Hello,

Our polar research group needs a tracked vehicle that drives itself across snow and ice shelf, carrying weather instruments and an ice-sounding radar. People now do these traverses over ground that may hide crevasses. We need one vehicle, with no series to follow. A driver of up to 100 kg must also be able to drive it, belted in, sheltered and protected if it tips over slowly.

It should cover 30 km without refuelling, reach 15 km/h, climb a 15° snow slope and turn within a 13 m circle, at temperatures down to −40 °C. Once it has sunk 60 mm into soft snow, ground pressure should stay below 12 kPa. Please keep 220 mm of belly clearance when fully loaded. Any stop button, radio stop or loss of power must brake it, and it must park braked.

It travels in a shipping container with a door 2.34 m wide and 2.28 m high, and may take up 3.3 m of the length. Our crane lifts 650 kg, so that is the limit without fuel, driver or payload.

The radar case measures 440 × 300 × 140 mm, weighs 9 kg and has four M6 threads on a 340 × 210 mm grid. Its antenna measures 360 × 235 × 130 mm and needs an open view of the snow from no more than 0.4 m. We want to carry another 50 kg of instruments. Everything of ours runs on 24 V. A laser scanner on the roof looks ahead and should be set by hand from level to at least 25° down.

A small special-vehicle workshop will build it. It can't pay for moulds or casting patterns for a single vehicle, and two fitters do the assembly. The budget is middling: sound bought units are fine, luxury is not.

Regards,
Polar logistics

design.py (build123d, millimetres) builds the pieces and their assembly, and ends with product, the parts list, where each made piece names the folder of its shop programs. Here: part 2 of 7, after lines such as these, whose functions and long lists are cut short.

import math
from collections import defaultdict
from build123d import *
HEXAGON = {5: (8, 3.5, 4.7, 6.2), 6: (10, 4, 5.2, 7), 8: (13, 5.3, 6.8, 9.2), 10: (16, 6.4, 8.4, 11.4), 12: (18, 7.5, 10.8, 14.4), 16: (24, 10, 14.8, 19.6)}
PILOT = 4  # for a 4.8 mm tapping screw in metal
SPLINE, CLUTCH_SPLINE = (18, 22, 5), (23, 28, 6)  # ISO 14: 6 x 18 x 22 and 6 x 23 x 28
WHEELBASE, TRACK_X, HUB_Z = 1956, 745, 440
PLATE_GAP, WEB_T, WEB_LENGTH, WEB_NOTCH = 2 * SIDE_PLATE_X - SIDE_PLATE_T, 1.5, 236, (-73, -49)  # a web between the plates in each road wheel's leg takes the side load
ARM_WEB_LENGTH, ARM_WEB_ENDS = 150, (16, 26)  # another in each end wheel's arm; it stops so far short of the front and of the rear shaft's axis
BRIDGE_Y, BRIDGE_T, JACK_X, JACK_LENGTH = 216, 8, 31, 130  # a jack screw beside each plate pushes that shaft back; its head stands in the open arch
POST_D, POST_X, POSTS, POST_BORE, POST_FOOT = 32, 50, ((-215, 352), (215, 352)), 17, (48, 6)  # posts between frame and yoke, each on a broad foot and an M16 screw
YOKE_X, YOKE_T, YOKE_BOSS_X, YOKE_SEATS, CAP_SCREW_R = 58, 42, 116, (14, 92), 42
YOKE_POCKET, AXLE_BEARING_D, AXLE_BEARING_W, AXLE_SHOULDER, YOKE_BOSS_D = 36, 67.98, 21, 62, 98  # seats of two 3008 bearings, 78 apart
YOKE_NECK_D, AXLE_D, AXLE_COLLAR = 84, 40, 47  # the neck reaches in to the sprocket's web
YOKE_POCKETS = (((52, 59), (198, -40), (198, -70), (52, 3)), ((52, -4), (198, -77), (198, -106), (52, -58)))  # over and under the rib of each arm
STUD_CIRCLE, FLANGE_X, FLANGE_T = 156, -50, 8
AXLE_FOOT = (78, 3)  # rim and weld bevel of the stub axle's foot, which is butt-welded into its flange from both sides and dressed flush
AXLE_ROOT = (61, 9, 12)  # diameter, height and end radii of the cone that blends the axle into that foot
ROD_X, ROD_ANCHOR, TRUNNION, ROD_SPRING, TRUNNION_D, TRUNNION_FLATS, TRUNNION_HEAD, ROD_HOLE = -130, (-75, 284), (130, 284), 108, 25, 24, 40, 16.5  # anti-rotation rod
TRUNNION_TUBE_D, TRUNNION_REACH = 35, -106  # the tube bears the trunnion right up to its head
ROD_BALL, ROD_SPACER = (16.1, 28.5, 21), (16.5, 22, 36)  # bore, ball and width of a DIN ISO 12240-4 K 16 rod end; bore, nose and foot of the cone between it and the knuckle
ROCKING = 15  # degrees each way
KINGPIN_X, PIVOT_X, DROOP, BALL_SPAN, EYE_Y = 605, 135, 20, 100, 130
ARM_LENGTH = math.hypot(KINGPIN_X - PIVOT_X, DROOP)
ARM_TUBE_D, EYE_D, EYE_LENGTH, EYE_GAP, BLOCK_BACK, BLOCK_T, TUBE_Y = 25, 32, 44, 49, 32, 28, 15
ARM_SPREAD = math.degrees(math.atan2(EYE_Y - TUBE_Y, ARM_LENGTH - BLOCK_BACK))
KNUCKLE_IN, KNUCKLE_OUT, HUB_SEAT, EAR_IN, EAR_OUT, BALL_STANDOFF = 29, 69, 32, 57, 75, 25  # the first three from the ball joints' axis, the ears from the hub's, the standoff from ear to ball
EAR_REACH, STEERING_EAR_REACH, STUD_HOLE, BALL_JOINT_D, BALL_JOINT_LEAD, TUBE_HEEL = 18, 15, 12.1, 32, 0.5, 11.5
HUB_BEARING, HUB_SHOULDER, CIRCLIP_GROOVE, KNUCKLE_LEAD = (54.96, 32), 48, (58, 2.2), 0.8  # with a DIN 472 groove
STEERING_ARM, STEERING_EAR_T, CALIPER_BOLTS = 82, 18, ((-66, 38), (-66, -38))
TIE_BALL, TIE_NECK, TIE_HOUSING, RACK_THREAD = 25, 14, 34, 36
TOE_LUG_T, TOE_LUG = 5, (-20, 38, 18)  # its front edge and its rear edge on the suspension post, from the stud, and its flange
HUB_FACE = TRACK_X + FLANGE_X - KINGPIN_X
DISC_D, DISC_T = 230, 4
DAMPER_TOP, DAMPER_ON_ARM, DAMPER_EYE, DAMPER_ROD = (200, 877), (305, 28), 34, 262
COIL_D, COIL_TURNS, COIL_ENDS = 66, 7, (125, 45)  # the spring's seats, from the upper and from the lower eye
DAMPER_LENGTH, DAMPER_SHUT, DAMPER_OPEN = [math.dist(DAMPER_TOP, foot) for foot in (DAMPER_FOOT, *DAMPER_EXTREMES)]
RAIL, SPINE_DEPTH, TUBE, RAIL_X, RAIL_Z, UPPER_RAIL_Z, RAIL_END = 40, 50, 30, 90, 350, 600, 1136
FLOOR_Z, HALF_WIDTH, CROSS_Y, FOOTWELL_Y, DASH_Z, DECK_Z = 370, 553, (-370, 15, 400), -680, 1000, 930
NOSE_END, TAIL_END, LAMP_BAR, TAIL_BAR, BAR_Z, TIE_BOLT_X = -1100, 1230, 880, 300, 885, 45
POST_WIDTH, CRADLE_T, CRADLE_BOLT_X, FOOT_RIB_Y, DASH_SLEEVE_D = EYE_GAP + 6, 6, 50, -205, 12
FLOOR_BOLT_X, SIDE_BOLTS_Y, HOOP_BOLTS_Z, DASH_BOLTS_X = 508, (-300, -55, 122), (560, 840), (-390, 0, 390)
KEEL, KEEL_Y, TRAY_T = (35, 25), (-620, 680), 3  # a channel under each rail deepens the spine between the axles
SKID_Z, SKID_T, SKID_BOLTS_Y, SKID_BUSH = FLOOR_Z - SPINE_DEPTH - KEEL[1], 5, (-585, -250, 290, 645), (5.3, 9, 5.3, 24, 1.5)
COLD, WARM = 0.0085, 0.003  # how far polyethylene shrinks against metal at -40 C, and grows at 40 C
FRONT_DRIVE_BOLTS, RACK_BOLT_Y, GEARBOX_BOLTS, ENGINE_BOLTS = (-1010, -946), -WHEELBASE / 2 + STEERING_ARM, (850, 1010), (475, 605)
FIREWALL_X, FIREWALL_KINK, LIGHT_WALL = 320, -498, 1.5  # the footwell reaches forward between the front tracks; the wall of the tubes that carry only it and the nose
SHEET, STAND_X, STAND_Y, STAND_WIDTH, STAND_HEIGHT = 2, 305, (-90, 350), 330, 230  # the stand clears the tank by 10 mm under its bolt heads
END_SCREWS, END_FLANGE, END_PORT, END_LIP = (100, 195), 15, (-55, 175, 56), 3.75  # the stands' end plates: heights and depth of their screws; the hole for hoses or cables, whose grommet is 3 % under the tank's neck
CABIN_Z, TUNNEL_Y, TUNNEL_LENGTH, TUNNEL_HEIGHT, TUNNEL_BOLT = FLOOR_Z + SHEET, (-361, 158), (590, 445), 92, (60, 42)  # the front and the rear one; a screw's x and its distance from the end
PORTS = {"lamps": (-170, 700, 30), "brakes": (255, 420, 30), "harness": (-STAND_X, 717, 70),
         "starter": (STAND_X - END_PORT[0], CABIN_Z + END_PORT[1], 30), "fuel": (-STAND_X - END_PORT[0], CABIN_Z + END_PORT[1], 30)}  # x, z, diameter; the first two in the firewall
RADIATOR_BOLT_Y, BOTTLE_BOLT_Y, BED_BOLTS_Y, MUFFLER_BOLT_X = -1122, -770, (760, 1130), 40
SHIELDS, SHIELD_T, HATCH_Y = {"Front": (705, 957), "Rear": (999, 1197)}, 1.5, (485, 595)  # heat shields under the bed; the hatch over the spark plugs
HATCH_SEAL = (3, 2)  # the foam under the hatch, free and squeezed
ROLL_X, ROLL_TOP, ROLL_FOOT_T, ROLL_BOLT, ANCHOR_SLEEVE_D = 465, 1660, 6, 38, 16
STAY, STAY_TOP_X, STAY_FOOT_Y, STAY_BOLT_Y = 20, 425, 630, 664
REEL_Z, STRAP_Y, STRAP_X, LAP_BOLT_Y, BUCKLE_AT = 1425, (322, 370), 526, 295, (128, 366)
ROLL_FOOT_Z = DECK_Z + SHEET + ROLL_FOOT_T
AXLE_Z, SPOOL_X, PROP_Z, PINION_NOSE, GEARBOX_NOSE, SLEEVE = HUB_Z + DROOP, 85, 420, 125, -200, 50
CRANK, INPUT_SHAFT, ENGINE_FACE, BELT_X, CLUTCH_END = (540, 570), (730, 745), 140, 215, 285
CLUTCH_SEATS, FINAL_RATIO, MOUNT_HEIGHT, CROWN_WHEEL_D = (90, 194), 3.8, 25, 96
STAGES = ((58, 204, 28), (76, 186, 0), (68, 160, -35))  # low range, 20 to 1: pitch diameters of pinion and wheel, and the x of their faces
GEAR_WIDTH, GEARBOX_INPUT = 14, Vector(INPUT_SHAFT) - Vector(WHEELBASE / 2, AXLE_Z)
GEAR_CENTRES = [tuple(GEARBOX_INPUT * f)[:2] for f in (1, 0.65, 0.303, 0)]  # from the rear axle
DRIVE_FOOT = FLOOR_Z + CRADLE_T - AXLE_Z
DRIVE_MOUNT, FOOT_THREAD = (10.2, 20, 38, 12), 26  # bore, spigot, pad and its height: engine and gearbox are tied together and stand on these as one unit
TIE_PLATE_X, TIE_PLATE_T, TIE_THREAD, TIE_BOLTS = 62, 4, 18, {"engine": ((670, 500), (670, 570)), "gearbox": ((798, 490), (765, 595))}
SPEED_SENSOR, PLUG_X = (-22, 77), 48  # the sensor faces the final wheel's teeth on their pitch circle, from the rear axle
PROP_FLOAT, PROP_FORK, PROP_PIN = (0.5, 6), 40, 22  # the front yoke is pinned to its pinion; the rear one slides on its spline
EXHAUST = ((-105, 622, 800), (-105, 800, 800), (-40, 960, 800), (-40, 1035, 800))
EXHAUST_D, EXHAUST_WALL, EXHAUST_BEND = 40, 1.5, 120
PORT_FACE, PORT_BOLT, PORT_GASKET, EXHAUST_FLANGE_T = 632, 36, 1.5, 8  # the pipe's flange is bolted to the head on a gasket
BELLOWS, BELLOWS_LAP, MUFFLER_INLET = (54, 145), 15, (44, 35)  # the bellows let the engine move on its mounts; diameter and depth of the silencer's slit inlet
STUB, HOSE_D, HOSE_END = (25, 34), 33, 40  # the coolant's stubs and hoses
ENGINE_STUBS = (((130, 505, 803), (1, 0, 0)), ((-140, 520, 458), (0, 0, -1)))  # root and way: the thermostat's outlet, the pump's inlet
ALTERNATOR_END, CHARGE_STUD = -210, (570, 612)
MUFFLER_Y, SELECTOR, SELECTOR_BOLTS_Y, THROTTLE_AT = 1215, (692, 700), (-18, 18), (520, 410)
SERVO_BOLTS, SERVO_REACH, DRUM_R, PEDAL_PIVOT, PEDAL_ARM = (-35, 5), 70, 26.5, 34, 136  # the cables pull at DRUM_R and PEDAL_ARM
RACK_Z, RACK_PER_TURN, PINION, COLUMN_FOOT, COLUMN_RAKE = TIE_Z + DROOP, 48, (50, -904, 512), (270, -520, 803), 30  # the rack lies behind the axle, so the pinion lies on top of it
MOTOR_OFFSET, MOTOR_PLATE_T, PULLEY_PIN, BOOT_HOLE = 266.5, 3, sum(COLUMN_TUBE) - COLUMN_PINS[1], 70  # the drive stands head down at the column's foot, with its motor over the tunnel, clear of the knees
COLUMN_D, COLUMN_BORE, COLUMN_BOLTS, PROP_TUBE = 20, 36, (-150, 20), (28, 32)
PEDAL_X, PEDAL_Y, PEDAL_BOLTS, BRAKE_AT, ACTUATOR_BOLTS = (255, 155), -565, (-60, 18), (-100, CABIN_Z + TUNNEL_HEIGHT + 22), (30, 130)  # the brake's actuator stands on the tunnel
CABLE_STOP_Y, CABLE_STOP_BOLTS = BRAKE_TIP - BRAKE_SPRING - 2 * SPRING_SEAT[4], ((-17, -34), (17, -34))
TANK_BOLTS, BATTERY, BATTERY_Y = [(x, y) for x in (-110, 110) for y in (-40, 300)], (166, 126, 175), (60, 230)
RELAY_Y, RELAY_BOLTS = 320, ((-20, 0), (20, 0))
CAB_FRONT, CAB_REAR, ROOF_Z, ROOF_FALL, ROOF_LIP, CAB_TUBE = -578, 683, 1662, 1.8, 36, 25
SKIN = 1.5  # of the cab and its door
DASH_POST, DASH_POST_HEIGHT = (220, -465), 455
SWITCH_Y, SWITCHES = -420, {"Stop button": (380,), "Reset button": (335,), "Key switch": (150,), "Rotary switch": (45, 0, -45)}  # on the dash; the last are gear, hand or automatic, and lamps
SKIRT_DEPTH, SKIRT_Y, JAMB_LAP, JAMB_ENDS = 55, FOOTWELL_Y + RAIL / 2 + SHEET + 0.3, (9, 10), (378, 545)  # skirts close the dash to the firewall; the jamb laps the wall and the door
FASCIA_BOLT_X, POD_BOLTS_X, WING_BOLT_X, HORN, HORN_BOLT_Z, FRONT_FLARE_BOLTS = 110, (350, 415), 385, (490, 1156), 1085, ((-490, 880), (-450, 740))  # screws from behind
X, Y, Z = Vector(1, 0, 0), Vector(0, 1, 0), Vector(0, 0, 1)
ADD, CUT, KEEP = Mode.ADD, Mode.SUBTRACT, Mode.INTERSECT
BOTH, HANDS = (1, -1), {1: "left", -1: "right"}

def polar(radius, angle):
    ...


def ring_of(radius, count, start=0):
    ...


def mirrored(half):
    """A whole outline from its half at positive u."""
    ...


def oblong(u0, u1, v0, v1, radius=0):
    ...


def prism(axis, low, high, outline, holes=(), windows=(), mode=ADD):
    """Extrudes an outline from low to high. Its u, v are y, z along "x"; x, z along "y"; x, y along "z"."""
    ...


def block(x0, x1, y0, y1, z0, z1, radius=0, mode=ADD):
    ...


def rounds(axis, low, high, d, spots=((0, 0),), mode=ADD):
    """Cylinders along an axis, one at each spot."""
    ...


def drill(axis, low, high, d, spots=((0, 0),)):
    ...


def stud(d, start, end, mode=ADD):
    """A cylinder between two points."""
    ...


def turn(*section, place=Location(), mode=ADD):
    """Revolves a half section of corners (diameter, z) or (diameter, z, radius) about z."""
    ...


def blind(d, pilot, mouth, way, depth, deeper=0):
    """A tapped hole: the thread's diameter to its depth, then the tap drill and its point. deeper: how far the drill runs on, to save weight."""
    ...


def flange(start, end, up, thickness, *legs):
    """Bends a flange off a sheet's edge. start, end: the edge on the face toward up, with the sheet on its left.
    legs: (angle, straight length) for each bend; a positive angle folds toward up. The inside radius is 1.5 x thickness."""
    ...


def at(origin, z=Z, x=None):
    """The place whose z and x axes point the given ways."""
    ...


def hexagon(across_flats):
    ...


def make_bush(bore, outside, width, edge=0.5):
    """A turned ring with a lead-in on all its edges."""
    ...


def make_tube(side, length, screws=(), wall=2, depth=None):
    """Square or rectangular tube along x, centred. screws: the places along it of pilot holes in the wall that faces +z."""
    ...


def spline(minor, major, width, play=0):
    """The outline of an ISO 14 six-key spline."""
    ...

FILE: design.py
def make_frame_web():
    """Notched at both edges, so that the jack screws can be put in."""
    half, (low, high) = PLATE_GAP / 2, WEB_NOTCH
    edge = [(-WEB_LENGTH / 2, half), (low, half), (low, JACK_X - 11, 5), (high, JACK_X - 11, 5), (high, half), (WEB_LENGTH / 2, half)]
    with BuildPart() as part:
        prism("z", -WEB_T / 2, WEB_T / 2, [*edge, *((u, -v, *r) for u, v, *r in reversed(edge))], [(-96, 0, 30), *((u, 0, 45) for u in (-16, 36, 88))])
    return part.part


def make_arm_web():
    """Runs from a post toward an end wheel's shaft, so that the side plates can't sway."""
    with BuildPart() as part:
        prism("z", -WEB_T / 2, WEB_T / 2, oblong(-ARM_WEB_LENGTH / 2, ARM_WEB_LENGTH / 2, -PLATE_GAP / 2, PLATE_GAP / 2), [(way * 35, 0, 58) for way in BOTH])
    return part.part


def make_frame_post():
    """Stands on the yoke with its foot, at the top."""
    (foot, thick), length = POST_FOOT, POST_X + YOKE_X
    with BuildPart() as part:
        turn((POST_BORE + 1, 0), (POST_D - 1, 0), (POST_D, 0.5), (POST_D, length - thick - 2), (POST_D + 4, length - thick), (foot - 1, length - thick), (foot, length - thick + 0.5),
             (foot, length - 0.5), (foot - 1, length), (POST_BORE + 1, length), (POST_BORE, length - 0.5), (POST_BORE, 0.5))
    return part.part


def make_yoke():
    """The A-shaped member that hangs the track frame on the stub axle."""
    face, (neck, outer), inner = YOKE_X + YOKE_T, YOKE_SEATS, YOKE_SEATS[0] + AXLE_BEARING_W
    with BuildPart() as part:
        prism("x", YOKE_X, face, mirrored([(55, -66, 30), (205, -116, 12), (246, -108, 12), (246, -52, 12), (205, -36, 12), (42, 74, 25)]))
        rounds("x", face, YOKE_BOSS_X, YOKE_BOSS_D)
        rounds("x", neck, YOKE_X, YOKE_NECK_D)
        for way in BOTH:
            for pocket in YOKE_POCKETS:
                prism("x", face - YOKE_POCKET, face, [(way * y, z, 8) for y, z in pocket], mode=CUT)
        turn((0, neck), (AXLE_BEARING_D + 2, neck), (AXLE_BEARING_D, neck + 1), (AXLE_BEARING_D, inner), (AXLE_SHOULDER, inner), (AXLE_SHOULDER, outer), (AXLE_BEARING_D, outer),
             (AXLE_BEARING_D, YOKE_BOSS_X - 1), (AXLE_BEARING_D + 2, YOKE_BOSS_X), (0, YOKE_BOSS_X), place=at((0, 0, 0), X), mode=CUT)
        for y, z in ring_of(CAP_SCREW_R, 4, 45):
            blind(5, 4.2, (YOKE_BOSS_X, y, z), -X, 14)
        for y, z in POSTS:
            blind(16, 14, (YOKE_X, y, z - HUB_Z), X, 26)
    return part.part


def make_bearing_cap():
    spigot = YOKE_BOSS_X - YOKE_SEATS[1] - AXLE_BEARING_W
    with BuildPart() as part:
        turn((AXLE_SHOULDER, -spigot), (66.9, -spigot), (67.9, 0.5 - spigot), (67.9, 0), (96, 0), (96, 4), (94, 5), (70, 5), (58, 14), (36, 14), (36, 6), (54, 6), (AXLE_SHOULDER, 2))
        drill("z", 0, 5, 5.5, ring_of(CAP_SCREW_R, 4, 45))
    return part.part


def make_stub_axle():
    """Hollow from its inner end, where the hub's nut stands in it."""
    start, seat, end, journal = FLANGE_X - 4, YOKE_SEATS[0], YOKE_SEATS[1] + AXLE_BEARING_W - 0.5, AXLE_D + 0.01
    (rim, bevel), (cone, rise, root), top = AXLE_FOOT, AXLE_ROOT, FLANGE_X + FLANGE_T
    foot = [(rim - 2 * bevel, FLANGE_X), (rim, FLANGE_X + bevel), (rim, top - bevel), (rim - 2 * bevel, top), (cone, top, root), (45, top + rise, root)]
    with BuildPart() as part:
        turn((36, start), (43, start), (45, start + 1), (45, FLANGE_X), *foot, (45, seat), (journal, seat), (journal, end - 1), (AXLE_D - 2, end), (0, end),
             (0, start + 132.5), (25, start + 125), (25, start + 61), (36, start + 56))
        blind(12, 10.2, (0, 0, end), -Z, 24)
    return part.part


def make_axle_flange():
    with BuildPart() as part:
        bolts = [*((*c, 10.6) for c in ring_of(STUD_CIRCLE / 2, 4)), *((*c, 8) for c in ring_of(STUD_CIRCLE / 2, 4, 45))]
        lobes = [(*polar(r, a + turned), 8) for turned in range(0, 360, 45) for r, a in ((93, -9), (93, 9), (68, 14), (68, 31))]
        prism("z", 0, FLANGE_T, lobes, [(0, 0, AXLE_FOOT[0] + 0.3), *bolts, *((*c, 15) for c in ring_of(54, 8, 22.5))])
    return part.part


def make_trunnion():
    """Swivels in the track frame; the anti-rotation rod slides through its head."""
    low, high, end, journal = ROD_X - TRUNNION_HEAD / 2, ROD_X + TRUNNION_HEAD / 2, POST_X + 0.4, TRUNNION_D - 0.08
    with BuildPart() as part:
        turn((0, low), (TRUNNION_HEAD - 2, low), (TRUNNION_HEAD, low + 1), (TRUNNION_HEAD, high), (32, high),
             (32, TRUNNION_REACH - 0.2), (journal + 1.6, TRUNNION_REACH - 0.2), (journal, TRUNNION_REACH + 0.6), (journal, end - 1), (journal - 2, end), (0, end))
        for way in BOTH:
            block(way * TRUNNION_FLATS / 2, way * 25, -25, 25, low, high, mode=CUT)
        drill("x", -20, 20, ROD_HOLE, [(0, ROD_X)])
        blind(10, 8.5, (0, 0, end), -Z, 24)
    return part.part


def make_rod_stop(way):
    """A sleeve inside a rod spring, which the trunnion meets at the end of the rocking: the front one (-1) or the rear one (1)."""
    hub = Vector(0, HUB_Z)
    span = ((Vector(TRUNNION) - hub).rotate(Axis.Z, way * ROCKING) + hub - Vector(ROD_ANCHOR)).length
    return make_bush(ROD_HOLE, 25, math.floor(10 * (ROD_SPRING - abs(span - math.dist(TRUNNION, ROD_ANCHOR)))) / 10)


def make_rod_end():
    with BuildPart() as part:
        rounds("y", -7.5, 7.5, 42)
        turn((0, 16), (14, 16), (14, 22), (24, 30), (24, 56), (16, 56), (16, 26), (0, 26))
        Sphere(ROD_BALL[1] / 2 + 0.03, mode=CUT)
    return part.part


def make_rod_end_ball():
    bore, ball, width = ROD_BALL
    with BuildPart() as part:
        Sphere(ball / 2)
        block(-ball, ball, -width / 2, width / 2, -ball, ball, mode=KEEP)
        drill("y", -width, width, bore)
    return part.part


def rod_standoff():
    """From the knuckle's inner face to the rod end's ball."""
    return KINGPIN_X + KNUCKLE_IN - TRACK_X - ROD_X - ROD_BALL[2] / 2


def make_rod_spacer():
    """Its broad foot takes the rod's tilting moment into the knuckle."""
    (bore, nose, foot), high = ROD_SPACER, rod_standoff()
    with BuildPart() as part:
        turn((bore, 0), (foot - 1, 0), (foot, 0.5), (foot, high - 3), (nose, high), (bore, high))
    return part.part


def make_threaded_rod(d, length):
    with BuildPart() as part:
        rounds("z", -length, 0, d)
    return part.part


# ---------------------------------------------------------------- suspension corner

def make_wishbone_tube(wall):
    """Along x from the eye's axis: coped to the eye, mitred to the ball joint block."""
    reach, lean = ARM_LENGTH - BLOCK_BACK, Vector(polar(1, ARM_SPREAD))
    square, eye_axis = Vector(lean.X, 0, lean.Y), Vector(-lean.Y, 0, lean.X)
    with BuildPart() as part:
        prism("x", -10, ARM_LENGTH, ARM_TUBE_D, [(0, 0, ARM_TUBE_D - 2 * wall)])
        split(bisect_by=Plane(square * TUBE_HEEL, z_dir=square))
        split(bisect_by=Plane(square * reach, z_dir=-square))
        stud(EYE_D, eye_axis * -30, eye_axis * 30, CUT)
    return part.part


def make_ball_joint_block():
    with BuildPart() as part:
        prism("z", -BLOCK_T / 2, BLOCK_T / 2, [(-BLOCK_BACK, -32, 2), (-12, -32, 10), (22, -20, 18), (22, 20, 18), (-12, 32, 10), (-BLOCK_BACK, 32, 2)])
        drill("z", -BLOCK_T, BLOCK_T, BALL_JOINT_D)
        chamfer([e for e in part.edges().filter_by(GeomType.CIRCLE) if e.is_closed], BALL_JOINT_LEAD)
    return part.part


def make_ball_joint_housing():
    """About its ball, open toward +z. The load seats its flange; a DIN 471 circlip sits in the groove at its far end."""
    face, d = BLOCK_T / 2, BALL_JOINT_D + 0.06
    with BuildPart() as part:
        turn((0, -face - 4.5), (d - 1, -face - 4.5), (d, -face - 4), (d, -face - 1.6), (30.3, -face - 1.6), (30.3, -face), (d, -face), (d, face), (37, face), (37, face + 2), (0, face + 2))
        Sphere(11.03, mode=CUT)
        turn((0, 0), (28, 10.5), (28, face + 2), (0, face + 2), mode=CUT)
    return part.part


def make_ball_stud(ball, neck, flats, grip):
    """M12, with the ball at the origin. Its hexagon collar bears on the work and takes a spanner."""
    tip = BALL_STANDOFF + grip + HEXAGON[12][3] + 1
    with BuildPart() as part:
        Sphere(ball / 2)
        turn((0, 0), (neck, 0), (neck, 16), (flats - 1, 20), (12, 20), (12, tip - 1), (10, tip), (0, tip))
        prism("z", 20, BALL_STANDOFF, hexagon(flats))
    return part.part


def make_tie_rod():
    """From the inner ball at the origin to the outer one."""
    outer = Vector(KINGPIN_X - PIVOT_X, 0, -DROOP)
    along = outer.normalized()
    with BuildPart() as part:
        stud(16, along * 14, outer - along * 13)
        stud(21, outer - along * 70, outer - along * 13)
        rounds("x", -9, 30, TIE_HOUSING)
        rounds("z", -DROOP - 9, -DROOP + 17, TIE_HOUSING, [(outer.X, 0)])
        for place in (at((0, 0, 0), -X), at(outer, -Z)):
            with Locations(place):
                Sphere(TIE_BALL / 2 + 0.03, mode=CUT)
            turn((0, 0), (40, 15), (0, 15), place=place, mode=CUT)
    return part.part


def make_damper_plate():
    """Lies under both tubes of an upper wishbone."""
    with BuildPart() as part:
        prism("z", -6, 0, [(-40, -72, 5), (40, -51, 5), (40, 51, 5), (-40, 72, 5)])
    return part.part


def make_damper_lug():
    eye = DAMPER_ON_ARM[1] + ARM_TUBE_D / 2
    with BuildPart() as part:
        prism("y", -1.5, 1.5, mirrored([(28, 0), (15, eye + 15, 12)]), [(0, eye, 10.5)])
    return part.part


def make_damper_body():
    """Hangs from its eye at the origin toward +z, with the piggyback reservoir toward +x."""
    seat, bump, rebound = COIL_ENDS[0], DAMPER_SHUT - DAMPER_ROD, DAMPER_OPEN - DAMPER_ROD + 10
    with BuildPart() as part:
        rounds("y", 0.1 - DAMPER_EYE / 2, DAMPER_EYE / 2 - 0.1, 32)
        turn((0, 10), (24, 10), (24, 32), (46, 38), (46, seat - 14), (70, seat - 12), (78, seat - 6), (78, seat), (46, seat), (46, rebound + 14), (0, rebound + 14))
        block(0, 66, -12, 12, 52, 76)
        turn((0, 48), (34, 48), (42, 52), (42, 160), (34, 166), (0, 166), place=Pos(66, 0, 0))
        drill("z", bump, rebound, 36)
        drill("z", bump, DAMPER_LENGTH, 14.1)
        drill("y", -20, 20, 10.1)
    return part.part


def make_damper_rod():
    """Stands on its eye at the origin, up to the piston."""
    seat = COIL_ENDS[1]
    with BuildPart() as part:
        rounds("y", 0.1 - DAMPER_EYE / 2, DAMPER_EYE / 2 - 0.1, 32)
        turn((0, 10), (24, 10), (24, 30), (76, seat - 4), (76, seat), (44, seat), (30, seat + 22), (14, seat + 22), (14, DAMPER_ROD - 10), (35.9, DAMPER_ROD - 10), (35.9, DAMPER_ROD), (0, DAMPER_ROD))
        drill("y", -20, 20, 10.1)
    return part.part


def make_coil_spring(wire):
    length = DAMPER_LENGTH - sum(COIL_ENDS)
    with BuildPart() as part:
        with BuildLine():
            path = Helix(length / COIL_TURNS, length, COIL_D / 2)
        with BuildSketch(Plane(path @ 0, z_dir=path % 0)):
            Circle(wire / 2)
        sweep(is_frenet=True)
        block(-50, 50, -50, 50, 0, length, mode=KEEP)
    return part.part


def make_knuckle_left():
    """The origin lies on the ball joints' axis, level with the hub."""
    arm, ear, tail = STEERING_ARM, STEERING_EAR_T / 2, (ROD_ANCHOR[0], ROD_ANCHOR[1] - HUB_Z)
    seat, width = HUB_BEARING
    outline = [(24, EAR_OUT, 4), (-24, EAR_OUT, 4), (-80, 50, 10), (-80, -60, 12), (tail[0] - 22, tail[1] - 18, 14), (tail[0] + 20, tail[1] - 18, 14),
               (-32, -EAR_OUT, 10), (24, -EAR_OUT, 4), (50, -24, 20), (arm + 16, -ear - 3, 3), (arm + 16, ear + 3, 3), (50, 24, 20)]
    with BuildPart() as part:
        prism("x", KNUCKLE_IN, KNUCKLE_OUT, outline)
        for way in BOTH:
            prism("x", -EAR_REACH, KNUCKLE_IN, oblong(-19, 19, *sorted((way * EAR_IN, way * EAR_OUT)), 3))
        prism("x", -STEERING_EAR_REACH, KNUCKLE_IN, oblong(arm - 15, arm + 15, -ear, ear, 3))
        turn((0, KNUCKLE_IN), (HUB_SHOULDER, KNUCKLE_IN), (HUB_SHOULDER, HUB_SEAT), (seat, HUB_SEAT), (seat, KNUCKLE_OUT - KNUCKLE_LEAD),
             (seat + 2 * KNUCKLE_LEAD, KNUCKLE_OUT), (0, KNUCKLE_OUT), place=at((0, 0, 0), X), mode=CUT)
        drill("x", HUB_SEAT + width, HUB_SEAT + width + CIRCLIP_GROOVE[1], CIRCLIP_GROOVE[0])
        drill("z", -EAR_OUT, EAR_OUT, STUD_HOLE)
        drill("z", -ear, ear, STUD_HOLE, [(0, arm)])
        drill("x", KNUCKLE_IN, KNUCKLE_OUT, 16, [tail])
        for y, z in CALIPER_BOLTS:
            blind(8, 6.8, (KNUCKLE_IN, y, z), X, 20)
    return part.part


def make_hub():
    journal, back = HUB_SEAT + 32, HUB_FACE - FLANGE_T
    with BuildPart() as part:
        turn((0, HUB_SEAT + 1), (28.4, HUB_SEAT + 1), (30.01, HUB_SEAT + 1.8), (30.01, journal), (38, journal), (38, back - 10), (60, back - DISC_T - 2), (108, back - DISC_T), (110, back - DISC_T + 1), (110, back),
             (182, back), (182, HUB_FACE - 1), (180, HUB_FACE), (46.1, HUB_FACE), (45.1, HUB_FACE - 0.5), (45.1, HUB_FACE - 8), (0, HUB_FACE - 8))
        prism("z", HUB_SEAT, HUB_FACE, spline(*SPLINE), mode=CUT)
        drill("z", back, HUB_FACE, 10, ring_of(STUD_CIRCLE / 2, 4))
        drill("z", back, HUB_FACE, 12, ring_of(STUD_CIRCLE / 2, 4, 45))  # room for the tips of the sprocket's bolts
        drill("z", back, HUB_FACE, 25, ring_of(73, 8, 22.5))
    return part.part


def make_brake_disc():
    with BuildPart() as part:
        prism("z", 0, DISC_T, DISC_D, [(0, 0, 110.3), *((*c, 10.6) for c in ring_of(STUD_CIRCLE / 2, 4)), *((*c, 30) for c in ring_of(77, 8, 22.5)), *((*c, 7) for c in ring_of(104, 12, 15))])
    return part.part


def make_caliper():
    """About the hub's axis z, straddling the disc on the +x side."""
    disc = HUB_FACE - FLANGE_T - DISC_T
    sector = lambda r0, r1: [polar(r0, -19), polar(r1, -19), polar(r1, -7), polar(r1, 7), polar(r1, 19), polar(r0, 19)]
    bolts = [(-y, z) for y, z in CALIPER_BOLTS]
    with BuildPart() as part:
        prism("z", KNUCKLE_IN - 8, KNUCKLE_IN, [(54, -50, 8), (78, -50, 8), (125, -30, 8), (125, 30, 8), (78, 50, 8), (54, 50, 8)], [(*b, 9) for b in bolts])
        prism("z", KNUCKLE_IN, disc + 16, sector(102, 133))
        rounds("z", KNUCKLE_IN + 8, disc - 10, 40, [(108, 0)])
        drill("z", disc - 0.3, disc + DISC_T + 0.3, DISC_D + 6)
    return part.part


def joint_cup():
    """The bell of a constant-velocity joint about the origin, open toward -z."""
    Sphere(33)
    rounds("z", 0, 24, 60)
    block(-40, 40, -40, 40, 24, 40, mode=CUT)


def hollow_cup():
    Sphere(22.05, mode=CUT)
    turn((0, 0), (104, -40), (0, -40), mode=CUT)
    drill("x", -30, 30, 10.1)


def make_outer_joint():
    with BuildPart() as part:
        joint_cup()
        turn((0, 24), (52, 24), (39, 28), (39, HUB_SEAT), (0, HUB_SEAT))
        prism("z", HUB_SEAT, HUB_FACE - 10, spline(*SPLINE, play=0.1))
        rounds("z", HUB_FACE - 10, HUB_FACE + 12, 16)
        hollow_cup()
    return part.part


def make_inner_joint():
    with BuildPart() as part:
        joint_cup()
        turn((0, 24), (60, 24), (60, 40), (36, 46), (36, PIVOT_X - SPOOL_X), (0, PIVOT_X - SPOOL_X))
        prism("z", PIVOT_X - SPOOL_X, PIVOT_X - SPOOL_X + 35, spline(*SPLINE, play=0.1))
        hollow_cup()
    return part.part


def make_joint_cage():
    with BuildPart() as part:
        Sphere(22)
        rounds("x", -29, 29, 10)
        Sphere(16.05, mode=CUT)
        block(-30, 30, -30, 30, -7, 7, mode=KEEP)
        drill("y", -30, 30, 8.1)
    return part.part


def make_half_shaft():
    """Along z from one joint's centre to the other's, with both boots."""
    folds = [(d, 30 + 7 * k) for k, d in enumerate((64, 48, 60, 42, 54, 36, 46, 30, 38, 26))]
    end = [(0, 0), (14, 0), (14, 36), (32, 36), (60.5, 14.5), (70, 14.5), (70, 22), *folds, (26, 104), (22, 104)]
    with BuildPart() as part:
        turn(*end, *((d, ARM_LENGTH - z) for d, z in reversed(end)))
        for z in (0, ARM_LENGTH):
            with Locations((0, 0, z)):
                Sphere(33.2, mode=CUT)
                Sphere(16)
            rounds("y", -20, 20, 8, [(0, z)])
        rounds("z", 0, ARM_LENGTH, 14)
    return part.part


# ---------------------------------------------------------------- chassis

def make_suspension_post():
    """A channel that opens toward +x and holds an upper and a lower wishbone eye."""
    flat, low, high, hole = EYE_GAP / 2 - 4.5, RAIL_Z - 15, UPPER_RAIL_Z + RAIL / 2, PIVOT_X - RAIL_X - RAIL / 2
    with BuildPart() as part:
        block(0, 3, -flat, flat, low, high)
        flange((3, flat, low), (3, flat, high), X, 3, (90, hole + 11))
        flange((3, -flat, high), (3, -flat, low), X, 3, (90, hole + 11))
        drill("x", 0, 3, 26, [(0, HUB_Z + DROOP + z) for z in (-42, 0, 42)])
        drill("y", -40, 40, 10.5, [(hole, HUB_Z + DROOP + way * BALL_SPAN) for way in BOTH])
    return part.part


def make_damper_tower():
    (x, z), foot, top = DAMPER_TOP, UPPER_RAIL_Z + RAIL / 2, DECK_Z - TUBE
    outline = mirrored([(RAIL_X - 20, top - 50, 25), (RAIL_X - 20, foot), (RAIL_X + 20, foot), (RAIL_X + 20, z - 90, 30), (x + 20, z - 14, 14), (x + 20, top, 6)])
    with BuildPart() as part:
        prism("y", -1.5, 1.5, outline, [(x, z, 10.5), (-x, z, 10.5)])
    return part.part


def make_cradle(half, y0, y1, bolts, d, windows):
    """The plate on the spine that a drive unit stands on."""
    with BuildPart() as part:
        prism("z", 0, CRADLE_T, oblong(-half, half, y0, y1, 8), [(way * CRADLE_BOLT_X, y, d) for y in bolts for way in BOTH], windows)
    return part.part


def make_front_cradle():
    window = oblong(-30, 30, FRONT_DRIVE_BOLTS[0], RACK_BOLT_Y, 15)
    return make_cradle(RAIL_X + 8, FRONT_DRIVE_BOLTS[0] - 30, RACK_BOLT_Y + 30, (*FRONT_DRIVE_BOLTS, RACK_BOLT_Y), 11, [window])


def make_rear_cradle():
    """Lies between the rails and holds the power unit's rubber mounts."""
    bolts = (*ENGINE_BOLTS, *GEARBOX_BOLTS)
    windows = [oblong(-55, 55, a + 25, b - 25, 15) for a, b in zip(bolts, bolts[1:])]
    return make_cradle(RAIL_X - RAIL / 2, bolts[0] - 30, bolts[-1] + 30, bolts, DRIVE_MOUNT[1] + 0.2, windows)


def make_keel():
    """A stock channel along x that opens upward, with pilot holes for the skid plate's screws."""
    half, depth = KEEL[0] / 2, KEEL[1]
    with BuildPart() as part:
        prism("x", *KEEL_Y, mirrored([(half, 0), (half, depth), (half - SHEET, depth), (half - SHEET, SHEET)]))
        drill("z", 0, SHEET, PILOT, [(y, 0) for y in SKID_BOLTS_Y])
    return part.part


def pedal_bolts():
    return [(x, PEDAL_Y + y) for x in PEDAL_X for y in PEDAL_BOLTS]


def make_pedal_tray():
    """Lies under the floor, in the corner of spine and outrigger. Its flanges carry the pedals' load to both."""
    x0, x1, y0, y1 = RAIL_X + RAIL / 2, PEDAL_X[0] + 28, PEDAL_Y - 80, CROSS_Y[0] - TUBE / 2
    windows = [oblong(PEDAL_X[1] + 32, PEDAL_X[0] - 32, y0 + 22, PEDAL_Y + 20, 10), oblong(x0 + 20, x1 - 22, PEDAL_Y + 45, y1 - 22, 10)]
    with BuildPart() as part:
        prism("z", -TRAY_T, 0, oblong(x0, x1, y0, y1), [(*c, 6.6) for c in pedal_bolts()], windows)
        flange((x0, y0, 0), (x1, y0, 0), Z, TRAY_T, (-90, 25))
        flange((x1, y0, 0), (x1, y1, 0), Z, TRAY_T, (-90, 20))
    return part.part


def shield_bolts(name):
    return [(side * RAIL_X, y) for side in BOTH for y in (SHIELDS[name][0] + 30, SHIELDS[name][1] - 30)]


def hatch_bolts():
    return [(side * RAIL_X, y) for side in BOTH for y in HATCH_Y]


def hatch_opening():
    return oblong(TUBE / 2 - RAIL_X, RAIL_X - TUBE / 2, *HATCH_Y, 15)


def make_bed_rail():
    """The bed and the hatch are screwed on top, the heat shields underneath; a sleeve takes the bolt of the roll bar's stay."""
    start = CROSS_Y[2] + TUBE / 2
    middle = (TAIL_END + start) / 2
    with BuildPart() as part:
        add(make_tube(TUBE, TAIL_END - start, [y - middle for y in (*HATCH_Y, *BED_BOLTS_Y)]))
        drill("z", -TUBE, 0, PILOT, [(y - middle, 0) for name in SHIELDS for x, y in shield_bolts(name) if x > 0])
        drill("z", -TUBE, TUBE, ANCHOR_SLEEVE_D, [(STAY_BOLT_Y - middle, 0)])
    return part.part


def make_heat_shield(name):
    """Bright sheet between the exhaust and the bed, with the rails' depth of air above it."""
    with BuildPart() as part:
        prism("z", -SHIELD_T, 0, oblong(-200, 200, *SHIELDS[name], 15), [(*c, 5.5) for c in shield_bolts(name)])
    return part.part


def make_hatch(seal=False):
    """Or the foam frame that it squeezes."""
    with BuildPart() as part:
        prism("z", 0, HATCH_SEAL[0] if seal else SHEET, oblong(-RAIL_X - 14, RAIL_X + 14, HATCH_Y[0] - 14, HATCH_Y[1] + 14, 10), [(*c, 5.5) for c in hatch_bolts()], [hatch_opening()] * seal)
    return part.part


def make_toe_lug():
    """Anchors a rear tie rod, so that the rear knuckles don't steer. It stands between the spine rail and the upper rail: its flange stiffens the front edge, and the post backs the rear one."""
    (front, rear, leg), low, high = TOE_LUG, FLOOR_Z - RACK_Z, UPPER_RAIL_Z - RAIL / 2 - RACK_Z
    with BuildPart() as part:
        prism("y", 0, TOE_LUG_T, oblong(front, rear, low, high), [(0, 0, 12.5)])
        flange((front, TOE_LUG_T, low), (front, TOE_LUG_T, high), Y, TOE_LUG_T, (90, leg))
    return part.part


def cabin_outline():
    return mirrored([(FIREWALL_X, FOOTWELL_Y + RAIL / 2, 2.5 * SHEET), (FIREWALL_X, FIREWALL_KINK), (HALF_WIDTH - TUBE - 1, CROSS_Y[0] - TUBE / 2), (HALF_WIDTH - TUBE - 1, CROSS_Y[2] + TUBE / 2)])


def stand_feet():
    return [(side * STAND_X + way * (STAND_WIDTH / 2 + 16), y) for side in BOTH for way in BOTH for y in (STAND_Y[0] + 50, STAND_Y[1] - 50)]


def floor_bolts():
    return [*((side * FLOOR_BOLT_X, y) for y in CROSS_Y for side in BOTH), (FLOOR_BOLT_X, FOOT_RIB_Y)]


def tunnel_holes(length):
    x, y = TUNNEL_BOLT[0], length / 2 - TUNNEL_BOLT[1]
    return (x, -y), (-x, y)


def tunnel_bolts():
    return [(x, middle + y) for middle, length in zip(TUNNEL_Y, TUNNEL_LENGTH) for x, y in tunnel_holes(length)]


def battery_rods():
    return [(STAND_X + way * (BATTERY[0] / 2 + 3.5), y) for y in BATTERY_Y for way in BOTH]


def cable_stop_bolts():
    return [(x, CABLE_STOP_Y + y) for x, y in CABLE_STOP_BOLTS]


def brake_bolts():
    return [(0, BRAKE_AT[0] - z) for z in ACTUATOR_BOLTS]


def clinch_nuts():
    return [*stand_feet(), *tunnel_bolts(), *battery_rods()]


def underfloor_bolts():
    """Screws that go up into the tank and the starter relay."""
    return [*((x - STAND_X, y) for x, y in TANK_BOLTS), *((STAND_X + x, RELAY_Y + y) for x, y in RELAY_BOLTS)]


def make_floor():
    """Drains in the corners of the tank's compartment let a leak out."""
    clinch, drains = [(*c, 8.7) for c in clinch_nuts()], [(way * 152 - STAND_X, y, 8) for way in BOTH for y in (STAND_Y[0] + 11, STAND_Y[1] - 11)]
    with BuildPart() as part:
        prism("z", 0, SHEET, cabin_outline(), [*((*c, 5.5) for c in floor_bolts()), *clinch, *drains, (*BUCKLE_AT, 11), *((*c, 4.5) for c in fuse_box_bolts()), *((*c, 6.6) for c in (*pedal_bolts(), *underfloor_bolts()))])
    return part.part


def over_tunnel(half, top):
    """A wall's outline, notched for the propeller shaft."""
    return mirrored([(41, PROP_Z + 38, 10), (41, CABIN_Z), (half, CABIN_Z), (half, top)])


def firewall_legs(inside=0):
    """The bends of the footwell's side and of the wing that runs out to the hoop, for a sheet whose outer face lies so far inside the firewall's."""
    run = Vector(HALF_WIDTH - TUBE - 1 - FIREWALL_X, CROSS_Y[0] - TUBE / 2 - FIREWALL_KINK)
    angle = run.get_angle(Y)
    lead, shift = (by * math.tan(math.radians(angle / 2)) for by in (1.5 * SHEET, inside))
    return (90, FIREWALL_KINK - FOOTWELL_Y - RAIL / 2 - 2.5 * SHEET - lead - inside + shift), (-angle, run.length - lead - 4 - 3 * inside)

def make_firewall():
    y, top, flat = FOOTWELL_Y + RAIL / 2, DASH_Z - TUBE - 6, FIREWALL_X - 2.5 * SHEET
    with BuildPart() as part:
        holes = [*((side * RAIL_X, z, 5.5) for side in BOTH for z in HOOP_BOLTS_Z), PORTS["lamps"], PORTS["brakes"], (through_firewall().X, through_firewall().Z, BOOT_HOLE)]
        prism("y", y, y + SHEET, over_tunnel(flat, top), holes)
        flange((flat, y + SHEET, top), (flat, y + SHEET, CABIN_Z), Y, SHEET, *firewall_legs())
        flange((-flat, y + SHEET, CABIN_Z), (-flat, y + SHEET, top), Y, SHEET, *firewall_legs())
    return part.part


def make_bulkhead():
    """The wall behind the seat, bent over to a shelf above the engine."""
    y, top, half = CROSS_Y[2] - TUBE / 2, DECK_Z - 1.5 * SHEET, HALF_WIDTH - 0.5
    with BuildPart() as part:
        prism("y", y - SHEET, y, over_tunnel(half, top), [PORTS["harness"], PORTS["starter"], PORTS["fuel"]])
        flange((-half, y, top), (half, y, top), Y, SHEET, (90, CAB_REAR - y - 3))
        drill("z", DECK_Z, DECK_Z + SHEET, 5.5, [*((x, CROSS_Y[2]) for x in DASH_BOLTS_X), *hatch_bolts()])
        drill("z", DECK_Z, DECK_Z + SHEET, 11, roll_bar_bolts())
        prism("z", DECK_Z, DECK_Z + SHEET, hatch_opening(), mode=CUT)
    return part.part


def make_dash_shelf():
    """Notched for the screws that pass it when the cab is lowered."""
    half = HALF_WIDTH - 0.5
    notches = [c for y, _ in FRONT_FLARE_BOLTS for c in ((half, y - 6), (half - 5, y - 6, 2), (half - 5, y + 6, 2), (half, y + 6))]
    tongue = [(FIREWALL_X + 6, FOOTWELL_Y + RAIL / 2 - 6, 8), (FIREWALL_X + 6, CAB_FRONT - SKIN, 3)]  # roofs the footwell
    holes = [(*DASH_POST, 9), *((x, CROSS_Y[0], 5.5) for x in DASH_BOLTS_X), *((x, SWITCH_Y, 22.3) for xs in SWITCHES.values() for x in xs)]
    with BuildPart() as part:
        prism("z", 0, SHEET, mirrored([*tongue, (half, CAB_FRONT - SKIN, 2), *notches, (half, CROSS_Y[0] + TUBE / 2, 2)]), holes)
    return part.part


def make_dash_skirt():
    """Laps the firewall from a dash stay outward, and follows its bends."""
    inside = SKIRT_Y - FOOTWELL_Y - RAIL / 2
    flat = FIREWALL_X - inside - 2.5 * SHEET
    with BuildPart() as part:
        block(RAIL_X + TUBE / 2 + 1, flat, 0, SHEET, -SKIRT_DEPTH / 2, SKIRT_DEPTH / 2)
        flange((flat, SHEET, SKIRT_DEPTH / 2), (flat, SHEET, -SKIRT_DEPTH / 2), Y, SHEET, *firewall_legs(inside))
    return part.part


def make_middle_dash_skirt():
    half = RAIL_X - TUBE / 2 - 1
    with BuildPart() as part:
        block(-half, half, 0, SHEET, -SKIRT_DEPTH / 2, SKIRT_DEPTH / 2)
    return part.part


def hat(width, height, y0, y1, foot):
    """A hat section along y on z = 0, width over its outer faces."""
    flat, z = width / 2 - 2.5 * SHEET, height - SHEET
    block(-flat, flat, y0, y1, z, height)
    flange((flat, y0, height), (flat, y1, height), Z, SHEET, (-90, height - 5 * SHEET), (90, foot))
    flange((-flat, y1, height), (-flat, y0, height), Z, SHEET, (-90, height - 5 * SHEET), (90, foot))


def make_tunnel(front=False):
    """The front one carries the brake's actuator and cable stop."""
    length = TUNNEL_LENGTH[not front]
    with BuildPart() as part:
        hat(90, TUNNEL_HEIGHT, -length / 2, length / 2, 24)
        drill("z", 0, SHEET, 6.6, tunnel_holes(length))
        for d, spots in ((6.6, brake_bolts()), (8.7, cable_stop_bolts())) * front:
            drill("z", TUNNEL_HEIGHT - SHEET, TUNNEL_HEIGHT, d, [(x, y - TUNNEL_Y[0]) for x, y in spots])
    return part.part


def stand_top_bolts():
    return [(way * 130, y) for way in BOTH for y in (STAND_Y[0] + 60, STAND_Y[1] - 60)]


def end_screws():
    return [(y, z) for y in (STAND_Y[0] + END_FLANGE, STAND_Y[1] - END_FLANGE) for z in END_SCREWS]


def make_stand():
    """Carries the seat over the batteries, or the instrument box over the tank."""
    with BuildPart() as part:
        hat(STAND_WIDTH, STAND_HEIGHT, *STAND_Y, 23)
        drill("z", 0, SHEET, 6.6, [(x - STAND_X, y) for x, y in stand_feet() if x > 0])
        drill("z", STAND_HEIGHT - SHEET, STAND_HEIGHT, 9, stand_top_bolts())
        drill("x", -STAND_WIDTH, STAND_WIDTH, 6.6, end_screws())
    return part.part


def make_stand_end():
    """Braces a stand against sway and walls in what stands under it. Its flanges point inward, toward +y."""
    flat, low, high = STAND_WIDTH / 2 - 3.5 * SHEET, 3 * SHEET, STAND_HEIGHT - 3 * SHEET
    with BuildPart() as part:
        prism("y", 0, SHEET, oblong(-flat, flat, 0.5, STAND_HEIGHT - SHEET - 0.5), [END_PORT])
        flange((flat, SHEET, high), (flat, SHEET, low), Y, SHEET, (90, 20))
        flange((-flat, SHEET, low), (-flat, SHEET, high), Y, SHEET, (90, 20))
        drill("x", -STAND_WIDTH, STAND_WIDTH, 8.7, [(END_FLANGE, z) for z in END_SCREWS])
    return part.part


def sliding_hole(spot, fixed, d):
    """A slot along which a polyethylene plate slides on its bush as it shrinks toward its fixed screw."""
    run = Vector(spot) - Vector(fixed)
    with BuildSketch(mode=Mode.PRIVATE) as slot:
        with Locations(Vector(spot) + run * (COLD - WARM) / 2):
            SlotCenterToCenter((COLD + WARM) * run.length, d, math.degrees(math.atan2(run.Y, run.X))) if run.length else Circle(d / 2)
    return slot.sketch


def make_skid_plate():
    """Its left leading screw is the fixed one."""
    (y0, y1), half = KEEL_Y, RAIL_X + KEEL[0] / 2
    with BuildPart() as part:
        prism("z", 0, SKID_T, mirrored([(half + 70, y0, 30), (200, -385, 40), (200, 520, 40), (half + 10, y1, 30)]))
        for x, y in ((side * RAIL_X, y) for side in BOTH for y in SKID_BOLTS_Y):
            extrude(sliding_hole((x, y), (RAIL_X, SKID_BOLTS_Y[0]), SKID_BUSH[1] + 0.4), SKID_T, mode=CUT)
    return part.part


def make_end_tie():
    """Closes the spine. Its front wall takes two body screws, which are reached through the rear wall."""
    with BuildPart() as part:
        add(make_tube(RAIL, 2 * RAIL_X - RAIL))
        drill("y", -RAIL / 2, 0, 5.5, [(way * TIE_BOLT_X, 4) for way in BOTH])
        drill("y", 0, RAIL / 2, 12, [(way * TIE_BOLT_X, 4) for way in BOTH])
    return part.part


def make_dash_tube():
    with BuildPart() as part:
        add(make_tube(TUBE, 2 * HALF_WIDTH, DASH_BOLTS_X))
        drill("y", -TUBE, TUBE, DASH_SLEEVE_D, [(COLUMN_FOOT[0] + x, 0) for x in COLUMN_BOLTS])
    return part.part


def make_lamp_bar():
    """Carries the fascia and the lamp pods in front and the wings on top."""
    ahead, above = [(side * x, 0) for side in BOTH for x in (FASCIA_BOLT_X, *POD_BOLTS_X)], [(side * WING_BOLT_X, 0) for side in BOTH]
    with BuildPart() as part:
        add(make_tube(TUBE, LAMP_BAR, wall=LIGHT_WALL))
        drill("y", -TUBE / 2, 0, 5.5, ahead)
        drill("y", 0, TUBE / 2, 12, ahead)
        drill("z", 0, TUBE / 2, 5.5, above)
        drill("z", -TUBE / 2, 0, 12, above)
    return part.part


def roll_bolts():
    return [side * (ROLL_X + way * ROLL_BOLT) for side in BOTH for way in BOTH]


def roll_bar_bolts():
    return [*((x, CROSS_Y[2]) for x in roll_bolts()), *((side * RAIL_X, STAY_BOLT_Y) for side in BOTH)]


def make_hoop_tube():
    with BuildPart() as part:
        add(make_tube(TUBE, 2 * HALF_WIDTH, DASH_BOLTS_X))
        drill("z", -TUBE, TUBE, ANCHOR_SLEEVE_D, [(x, 0) for x in roll_bolts()])
    return part.part


def make_side_rail():
    """With a sleeve for the lap belt's anchor."""
    with BuildPart() as part:
        add(make_tube(TUBE, CROSS_Y[2] - CROSS_Y[0] + TUBE, [y - CROSS_Y[1] for y in SIDE_BOLTS_Y]))
        drill("y", -TUBE, TUBE, ANCHOR_SLEEVE_D, [(LAP_BOLT_Y - CROSS_Y[1], 0)])
    return part.part


def make_roll_post():
    """With a sleeve for the belt's reel."""
    top = ROLL_TOP - TUBE
    with BuildPart() as part:
        add(make_tube(TUBE, top - ROLL_FOOT_Z))
        drill("z", -TUBE, TUBE, ANCHOR_SLEEVE_D, [(REEL_Z - (top + ROLL_FOOT_Z) / 2, 0)])
    return part.part


def stay_ends(side=1):
    return Vector(side * RAIL_X, STAY_FOOT_Y, ROLL_FOOT_Z), Vector(side * STAY_TOP_X, CROSS_Y[2], ROLL_TOP - TUBE)


def stay_lean():
    foot, top = stay_ends()
    return (top - foot).get_angle(Z)


def make_roll_stay():
    """Along x; both ends are mitred level."""
    half, up = math.dist(*stay_ends()) / 2, Vector(polar(1, stay_lean()))
    with BuildPart() as part:
        add(make_tube(STAY, 2 * (half + STAY)))
        for way in BOTH:
            split(bisect_by=Plane(X * half * way, z_dir=up * -way))
    return part.part


def make_anchor_plate(outline, holes):
    """With a hole for an M10 bolt at each spot."""
    with BuildPart() as part:
        prism("z", 0, ROLL_FOOT_T, outline, [(*c, 11) for c in holes])
    return part.part


def make_roll_foot():
    return make_anchor_plate(oblong(-ROLL_BOLT - 13, ROLL_BOLT + 13, -20, 20, 6), [(way * ROLL_BOLT, 0) for way in BOTH])


def make_stay_foot():
    return make_anchor_plate(oblong(-22, 22, STAY_FOOT_Y - 19, STAY_BOLT_Y + 14, 6), [(0, STAY_BOLT_Y)])


def make_buckle_plate():
    """A gusset under the floor, in the corner of spine and rear outrigger."""
    x, y = RAIL_X + RAIL / 2, CROSS_Y[2] - TUBE / 2
    return make_anchor_plate([(x, y), (x, y - 55), (x + 12, y - 55, 4), (x + 55, y - 12, 4), (x + 55, y)], [BUCKLE_AT])


def make_seat_belt():
    """Stowed: the webbing hangs from its reel past the seat, with the tongue on it, down to its anchor on the side rail."""
    (y0, y1), face, drum, sill = STRAP_Y, CROSS_Y[2] - TUBE / 2, REEL_Z - 60, HALF_WIDTH - TUBE / 2
    line = [(ROLL_X + 26, drum), (STRAP_X, 1060), (STRAP_X, FLOOR_Z + 30)]
    with BuildPart() as part:
        prism("y", face - 3, face, oblong(ROLL_X - 24, ROLL_X + 24, drum - 30, REEL_Z + 15, 8), [(ROLL_X, REEL_Z, 11)])
        rounds("y", y0 - 6, face - 3, 64, [(ROLL_X, drum)])
        prism("y", y0, y1, [*line, *((x + 1.5, z) for x, z in reversed(line))])
        prism("x", STRAP_X - 2, STRAP_X + 4, oblong(y0 - 6, y1 + 3, 880, 940, 8))
        block(STRAP_X - 1, STRAP_X + 2, y0 - 4, y1 + 4, FLOOR_Z, FLOOR_Z + 45)
        prism("z", FLOOR_Z, FLOOR_Z + 3, oblong(STRAP_X - 1, sill + 12, LAP_BOLT_Y - 14, y1 + 4), [(sill, LAP_BOLT_Y, 11)])
    return part.part


def make_belt_buckle():
    """About its bolt; its stalk rises between the seat and the tunnel."""
    with BuildPart() as part:
        prism("z", 0, 3, oblong(-46, 12, -12, 12, 6), [(0, 0, 11)])
        rounds("z", 3, 20, 14, [(-36, 0)])
        stud(8, (-36, 0, 14), (-60, -110, 290))
        prism("x", -73, -47, [(-128, 272, 6), (-88, 286, 6), (-114, 362, 10), (-156, 348, 10)])
    return part.part


# ---------------------------------------------------------------- driveline

def gear_room(centre, d, x):
    drill("x", x - 0.2, x + GEAR_WIDTH + 0.2, d + 4, [centre])


def axle_room(wheel_d, nose):
    """The room of an axle unit's spool, about the x axis, and of its pinion, which comes in at y = nose."""
    way, tip = math.copysign(1, nose), 24 - abs(nose)
    drill("x", -SPOOL_X, SPOOL_X, 40.1)
    gear_room((0, 0), wheel_d, STAGES[2][2])
    turn((0, tip - 0.2), (41, tip - 0.2), (41, tip + 24.2), (26.1, tip + 24.2), (26.1, 1), (0, 1), place=at((0, nose, PROP_Z - AXLE_Z), way * Y), mode=CUT)


def tie_holes(unit, origin):
    """Mouth and floor of each tapped hole for the tie plates, about the unit's origin."""
    return [[(way * x, y - origin[0], z - origin[1]) for x in (TIE_PLATE_X, TIE_PLATE_X - TIE_THREAD)] for y, z in TIE_BOLTS[unit] for way in BOTH]


def make_tie_plate():
    """x, y of the piece are the vehicle's y, z."""
    outline = [(654, 484, 14), (814, 473, 14), (780, 614, 14), (654, 584, 14)]
    with BuildPart() as part:
        prism("z", 0, TIE_PLATE_T, outline, [*((*c, 10.5) for c in (*TIE_BOLTS["engine"], *TIE_BOLTS["gearbox"])), (727, 538, 64)])
    return part.part


def make_drive_mount():
    """One half of a mount: its spigot enters the cradle at z = 0, and the bolt clamps its steel sleeve."""
    bore, spigot, pad, high = DRIVE_MOUNT
    with BuildPart() as part:
        turn((bore, -CRADLE_T / 2), (spigot, -CRADLE_T / 2), (spigot, 0), (pad, 0), (pad, high - 4), (pad - 6, high), (bore, high))
    return part.part


def make_speed_sensor():
    with BuildPart() as part:
        turn((0, -26), (12, -26), (12, 0), (14, 0), (14, 30), (0, 30))
        prism("z", 0, 8, hexagon(17))
    return part.part


def make_spool(wheel_d):
    """With its crown wheel, to the pitch circle."""
    with BuildPart() as part:
        rounds("z", -SPOOL_X, SPOOL_X, 40)
        rounds("z", STAGES[2][2], STAGES[2][2] + GEAR_WIDTH, wheel_d)
        for way in BOTH:
            prism("z", *sorted((way * SPOOL_X, way * (SPOOL_X - 40))), spline(*SPLINE), mode=CUT)
    return part.part


def make_pinion_shaft(nose):
    """Stands out of an axle unit's nose at z = 0."""
    tip = 24 - abs(nose)
    with BuildPart() as part:
        turn((0, tip), (40, tip), (40, tip + 24), (26, tip + 24), (26, 2), (0, 2))
        prism("z", 2, 48, spline(*SPLINE, play=0.1))
        if nose > 0:
            drill("x", -12, 12, 6, [(0, 2 + PROP_FLOAT[0] + PROP_PIN)])
    return part.part


def make_layshaft(stage):
    """Carries one stage's wheel and the next one's pinion."""
    with BuildPart() as part:
        rounds("z", -52, 52, 25)
        for d, x in (STAGES[stage][1:], STAGES[stage + 1][::2]):
            rounds("z", x, x + GEAR_WIDTH, d)
    return part.part


def make_front_drive_case():
    with BuildPart() as part:
        rounds("x", -52, 52, 112)
        rounds("x", -58, -45, 12, ring_of(46, 8, 22.5))
        rounds("x", 1 - SPOOL_X, SPOOL_X - 1, 66)
        rounds("y", 20, PINION_NOSE, 56, [(0, PROP_Z - AXLE_Z)])
        block(-62, 62, -46, 46, DRIVE_FOOT, -45, 8)
        axle_room(CROWN_WHEEL_D, PINION_NOSE)
        drill("z", DRIVE_FOOT, DRIVE_FOOT + 22, 10, [(way * CRADLE_BOLT_X, y + WHEELBASE / 2) for y in FRONT_DRIVE_BOLTS for way in BOTH])
    return part.part


def make_gearbox_case():
    """About the rear axle. It holds the ranges, the rear final drive and the take-off for the front; at the end of the selector's stroke a pawl locks the final wheel."""
    (iy, iz), sy, sz = GEAR_CENTRES[0], SELECTOR[0] - WHEELBASE / 2, SELECTOR[1] - AXLE_Z
    with BuildPart() as part:
        prism("x", -62, 62, [(90, DRIVE_FOOT), (90, 60, 60), (-110, 280, 60), (iy + 50, iz + 58, 50), (iy - 70, iz + 58, 50), (iy - 70, sz - 70, 20), (GEARBOX_NOSE, 90, 40), (GEARBOX_NOSE, DRIVE_FOOT)])
        rounds("x", 1 - SPOOL_X, SPOOL_X - 1, 66)
        rounds("x", 62, ENGINE_FACE, 96, [(iy, iz)])
        rounds("x", STAGES[0][2] - 6, STAGES[0][2] + GEAR_WIDTH + 6, STAGES[0][1] + 12, [GEAR_CENTRES[1]])
        axle_room(STAGES[2][1], GEARBOX_NOSE)
        for (pinion, wheel, x), first, second in zip(STAGES, GEAR_CENTRES, GEAR_CENTRES[1:]):
            gear_room(first, pinion, x)
            gear_room(second, wheel, x)
        drill("x", -52.2, 52.2, 25.1, GEAR_CENTRES[1:3])
        drill("x", -40, ENGINE_FACE, 30.1, [(iy, iz)])
        drill("x", -62, 58, 12.1, [(sy, sz)])
        drill("x", -62, -46, 6, [(sy + y, sz - 55) for y in SELECTOR_BOLTS_Y])
        drill("x", ENGINE_FACE - 16, ENGINE_FACE, 6, [(iy, iz + 36), (iy, iz - 36)])
        drill("z", DRIVE_FOOT, DRIVE_FOOT + FOOT_THREAD, 10, [(way * CRADLE_BOLT_X, y - WHEELBASE / 2) for y in GEARBOX_BOLTS for way in BOTH])
        drill("x", -62, STAGES[2][2], 12, [SPEED_SENSOR])
        for start, end in tie_holes("gearbox", (WHEELBASE / 2, AXLE_Z)):
            stud(10, start, end, CUT)
    return part.part


def make_clutch_shaft(start, d, low, high):
    """The crankshaft or the gearbox's input shaft, along z from the vehicle's middle, with its flywheel or pinion."""
    with BuildPart() as part:
        turn((0, start), (30, start), (30, low), (d, low), (d, high), (30, high), (30, ENGINE_FACE + 20), (0, ENGINE_FACE + 20))
        prism("z", ENGINE_FACE + 20, CLUTCH_END - 1, spline(*CLUTCH_SPLINE, play=0.1))
        drill("z", CLUTCH_END - 32, CLUTCH_END, 10)
    return part.part


def make_selector_rod():
    with BuildPart() as part:
        turn((0, -5), (12, -5), (12, 125), (8, 125), (8, 140), (0, 140))
    return part.part


def hose_stub(root, way):
    """With a bead at its mouth, behind which the hose is clipped."""
    d, length = STUB
    turn((d - 4, 0), (d, 0), (d, length - 6), (d + 1, length - 4), (d - 1, length), (d - 4, length), place=at(root, way))


def port_outline():
    return mirrored([(11, -PORT_BOLT - 11, 11), (33, 0, 28), (11, PORT_BOLT + 11, 11)])


def make_exhaust_flange(thickness=EXHAUST_FLANGE_T):
    with BuildPart() as part:
        prism("y", 0, thickness, port_outline(), [(0, 0, EXHAUST_D + 0.4), *((0, way * PORT_BOLT, 9) for way in BOTH)])
    return part.part


def make_exhaust_bellows():
    """Its socket is welded over the pipe's end at z = 0; its spigot enters the silencer."""
    (d, length), bore = BELLOWS, EXHAUST_D - 2 * EXHAUST_WALL
    end = length - BELLOWS_LAP
    with BuildPart() as part:
        turn((EXHAUST_D + 0.2, -BELLOWS_LAP), (44, -BELLOWS_LAP), (44, 0), (d, 8), (d, end - 52), (EXHAUST_D, end - 42), (EXHAUST_D, end - 1), (EXHAUST_D - 1, end), (bore, end), (bore, 0), (EXHAUST_D + 0.2, 0))
    return part.part


def make_engine():
    """About its crankshaft."""
    foot, port = FLOOR_Z + CRADLE_T - CRANK[1], (EXHAUST[0][0], EXHAUST[0][2] - CRANK[1])
    face = PORT_FACE - CRANK[0]
    feet = [(way * CRADLE_BOLT_X, y - CRANK[0]) for y in ENGINE_BOLTS for way in BOTH]
    with BuildPart() as part:
        prism("x", -170, ENGINE_FACE, [(-105, -112, 40), (105, -112, 40), (112, 40, 50), (66, 100), (-66, 100), (-112, 40, 50)])
        block(-125, 125, -66, 66, 100, 205, 45)  # cylinders
        block(-150, 130, -72, 72, 205, 262, 20)  # head
        block(-115, 115, -52, 52, 262, 300, 25)  # rocker cover
        rounds("z", 300, 318, 18, [(way * PLUG_X, 0) for way in BOTH])  # plug caps
        prism("x", -TIE_PLATE_X, TIE_PLATE_X, oblong(80, 148, -88, 18, 12))  # lug for the tie plates
        rounds("x", ALTERNATOR_END, -170, 130, [(10, 10)])  # alternator
        rounds("x", ALTERNATOR_END - 12, ALTERNATOR_END, 16, [tuple(Vector(CHARGE_STUD) - Vector(CRANK))[:2]])
        rounds("x", -215, -150, 52, [(0, 232)])  # throttle body
        rounds("x", -60, 100, 62, [(-92, 118)])  # starter
        prism("y", 60, face, [(port[0] + u, port[1] + v, r) for u, v, r in port_outline()])
        for root, way in ENGINE_STUBS:
            hose_stub(Vector(root) - Vector(0, *CRANK), way)
        rounds("z", foot, -100, 34, feet)
        drill("z", foot, foot + FOOT_THREAD, 10, feet)
        for start, end in tie_holes("engine", CRANK):
            stud(10, start, end, CUT)
        drill("y", 50, face, EXHAUST_D + 0.4, [port])
        drill("y", face - 20, face, 8, [(port[0], port[1] + way * PORT_BOLT) for way in BOTH])
        turn((0, -150), (30.1, -150), (30.1, -20.2), (174, -20.2), (174, 20.2), (30.1, 20.2), (30.1, ENGINE_FACE), (0, ENGINE_FACE), place=at((0, 0, 0), X), mode=CUT)
        drill("x", ENGINE_FACE - 16, ENGINE_FACE, 6, [(0, 50), (0, -50)])
        drill("x", ENGINE_FACE - 3, ENGINE_FACE, 10, [tuple(Vector(c).rotate(Axis.Z, belt_lean()))[:2] for c in belt_case_bolts()[:2]])  # room for the belt cover's screw tips
        drill("x", -170, -154, 6, [(THROTTLE_AT[0] - CRANK[0] + y, THROTTLE_AT[1] - CRANK[1] + SERVO_REACH) for y in (-20, 20)])
    return part.part
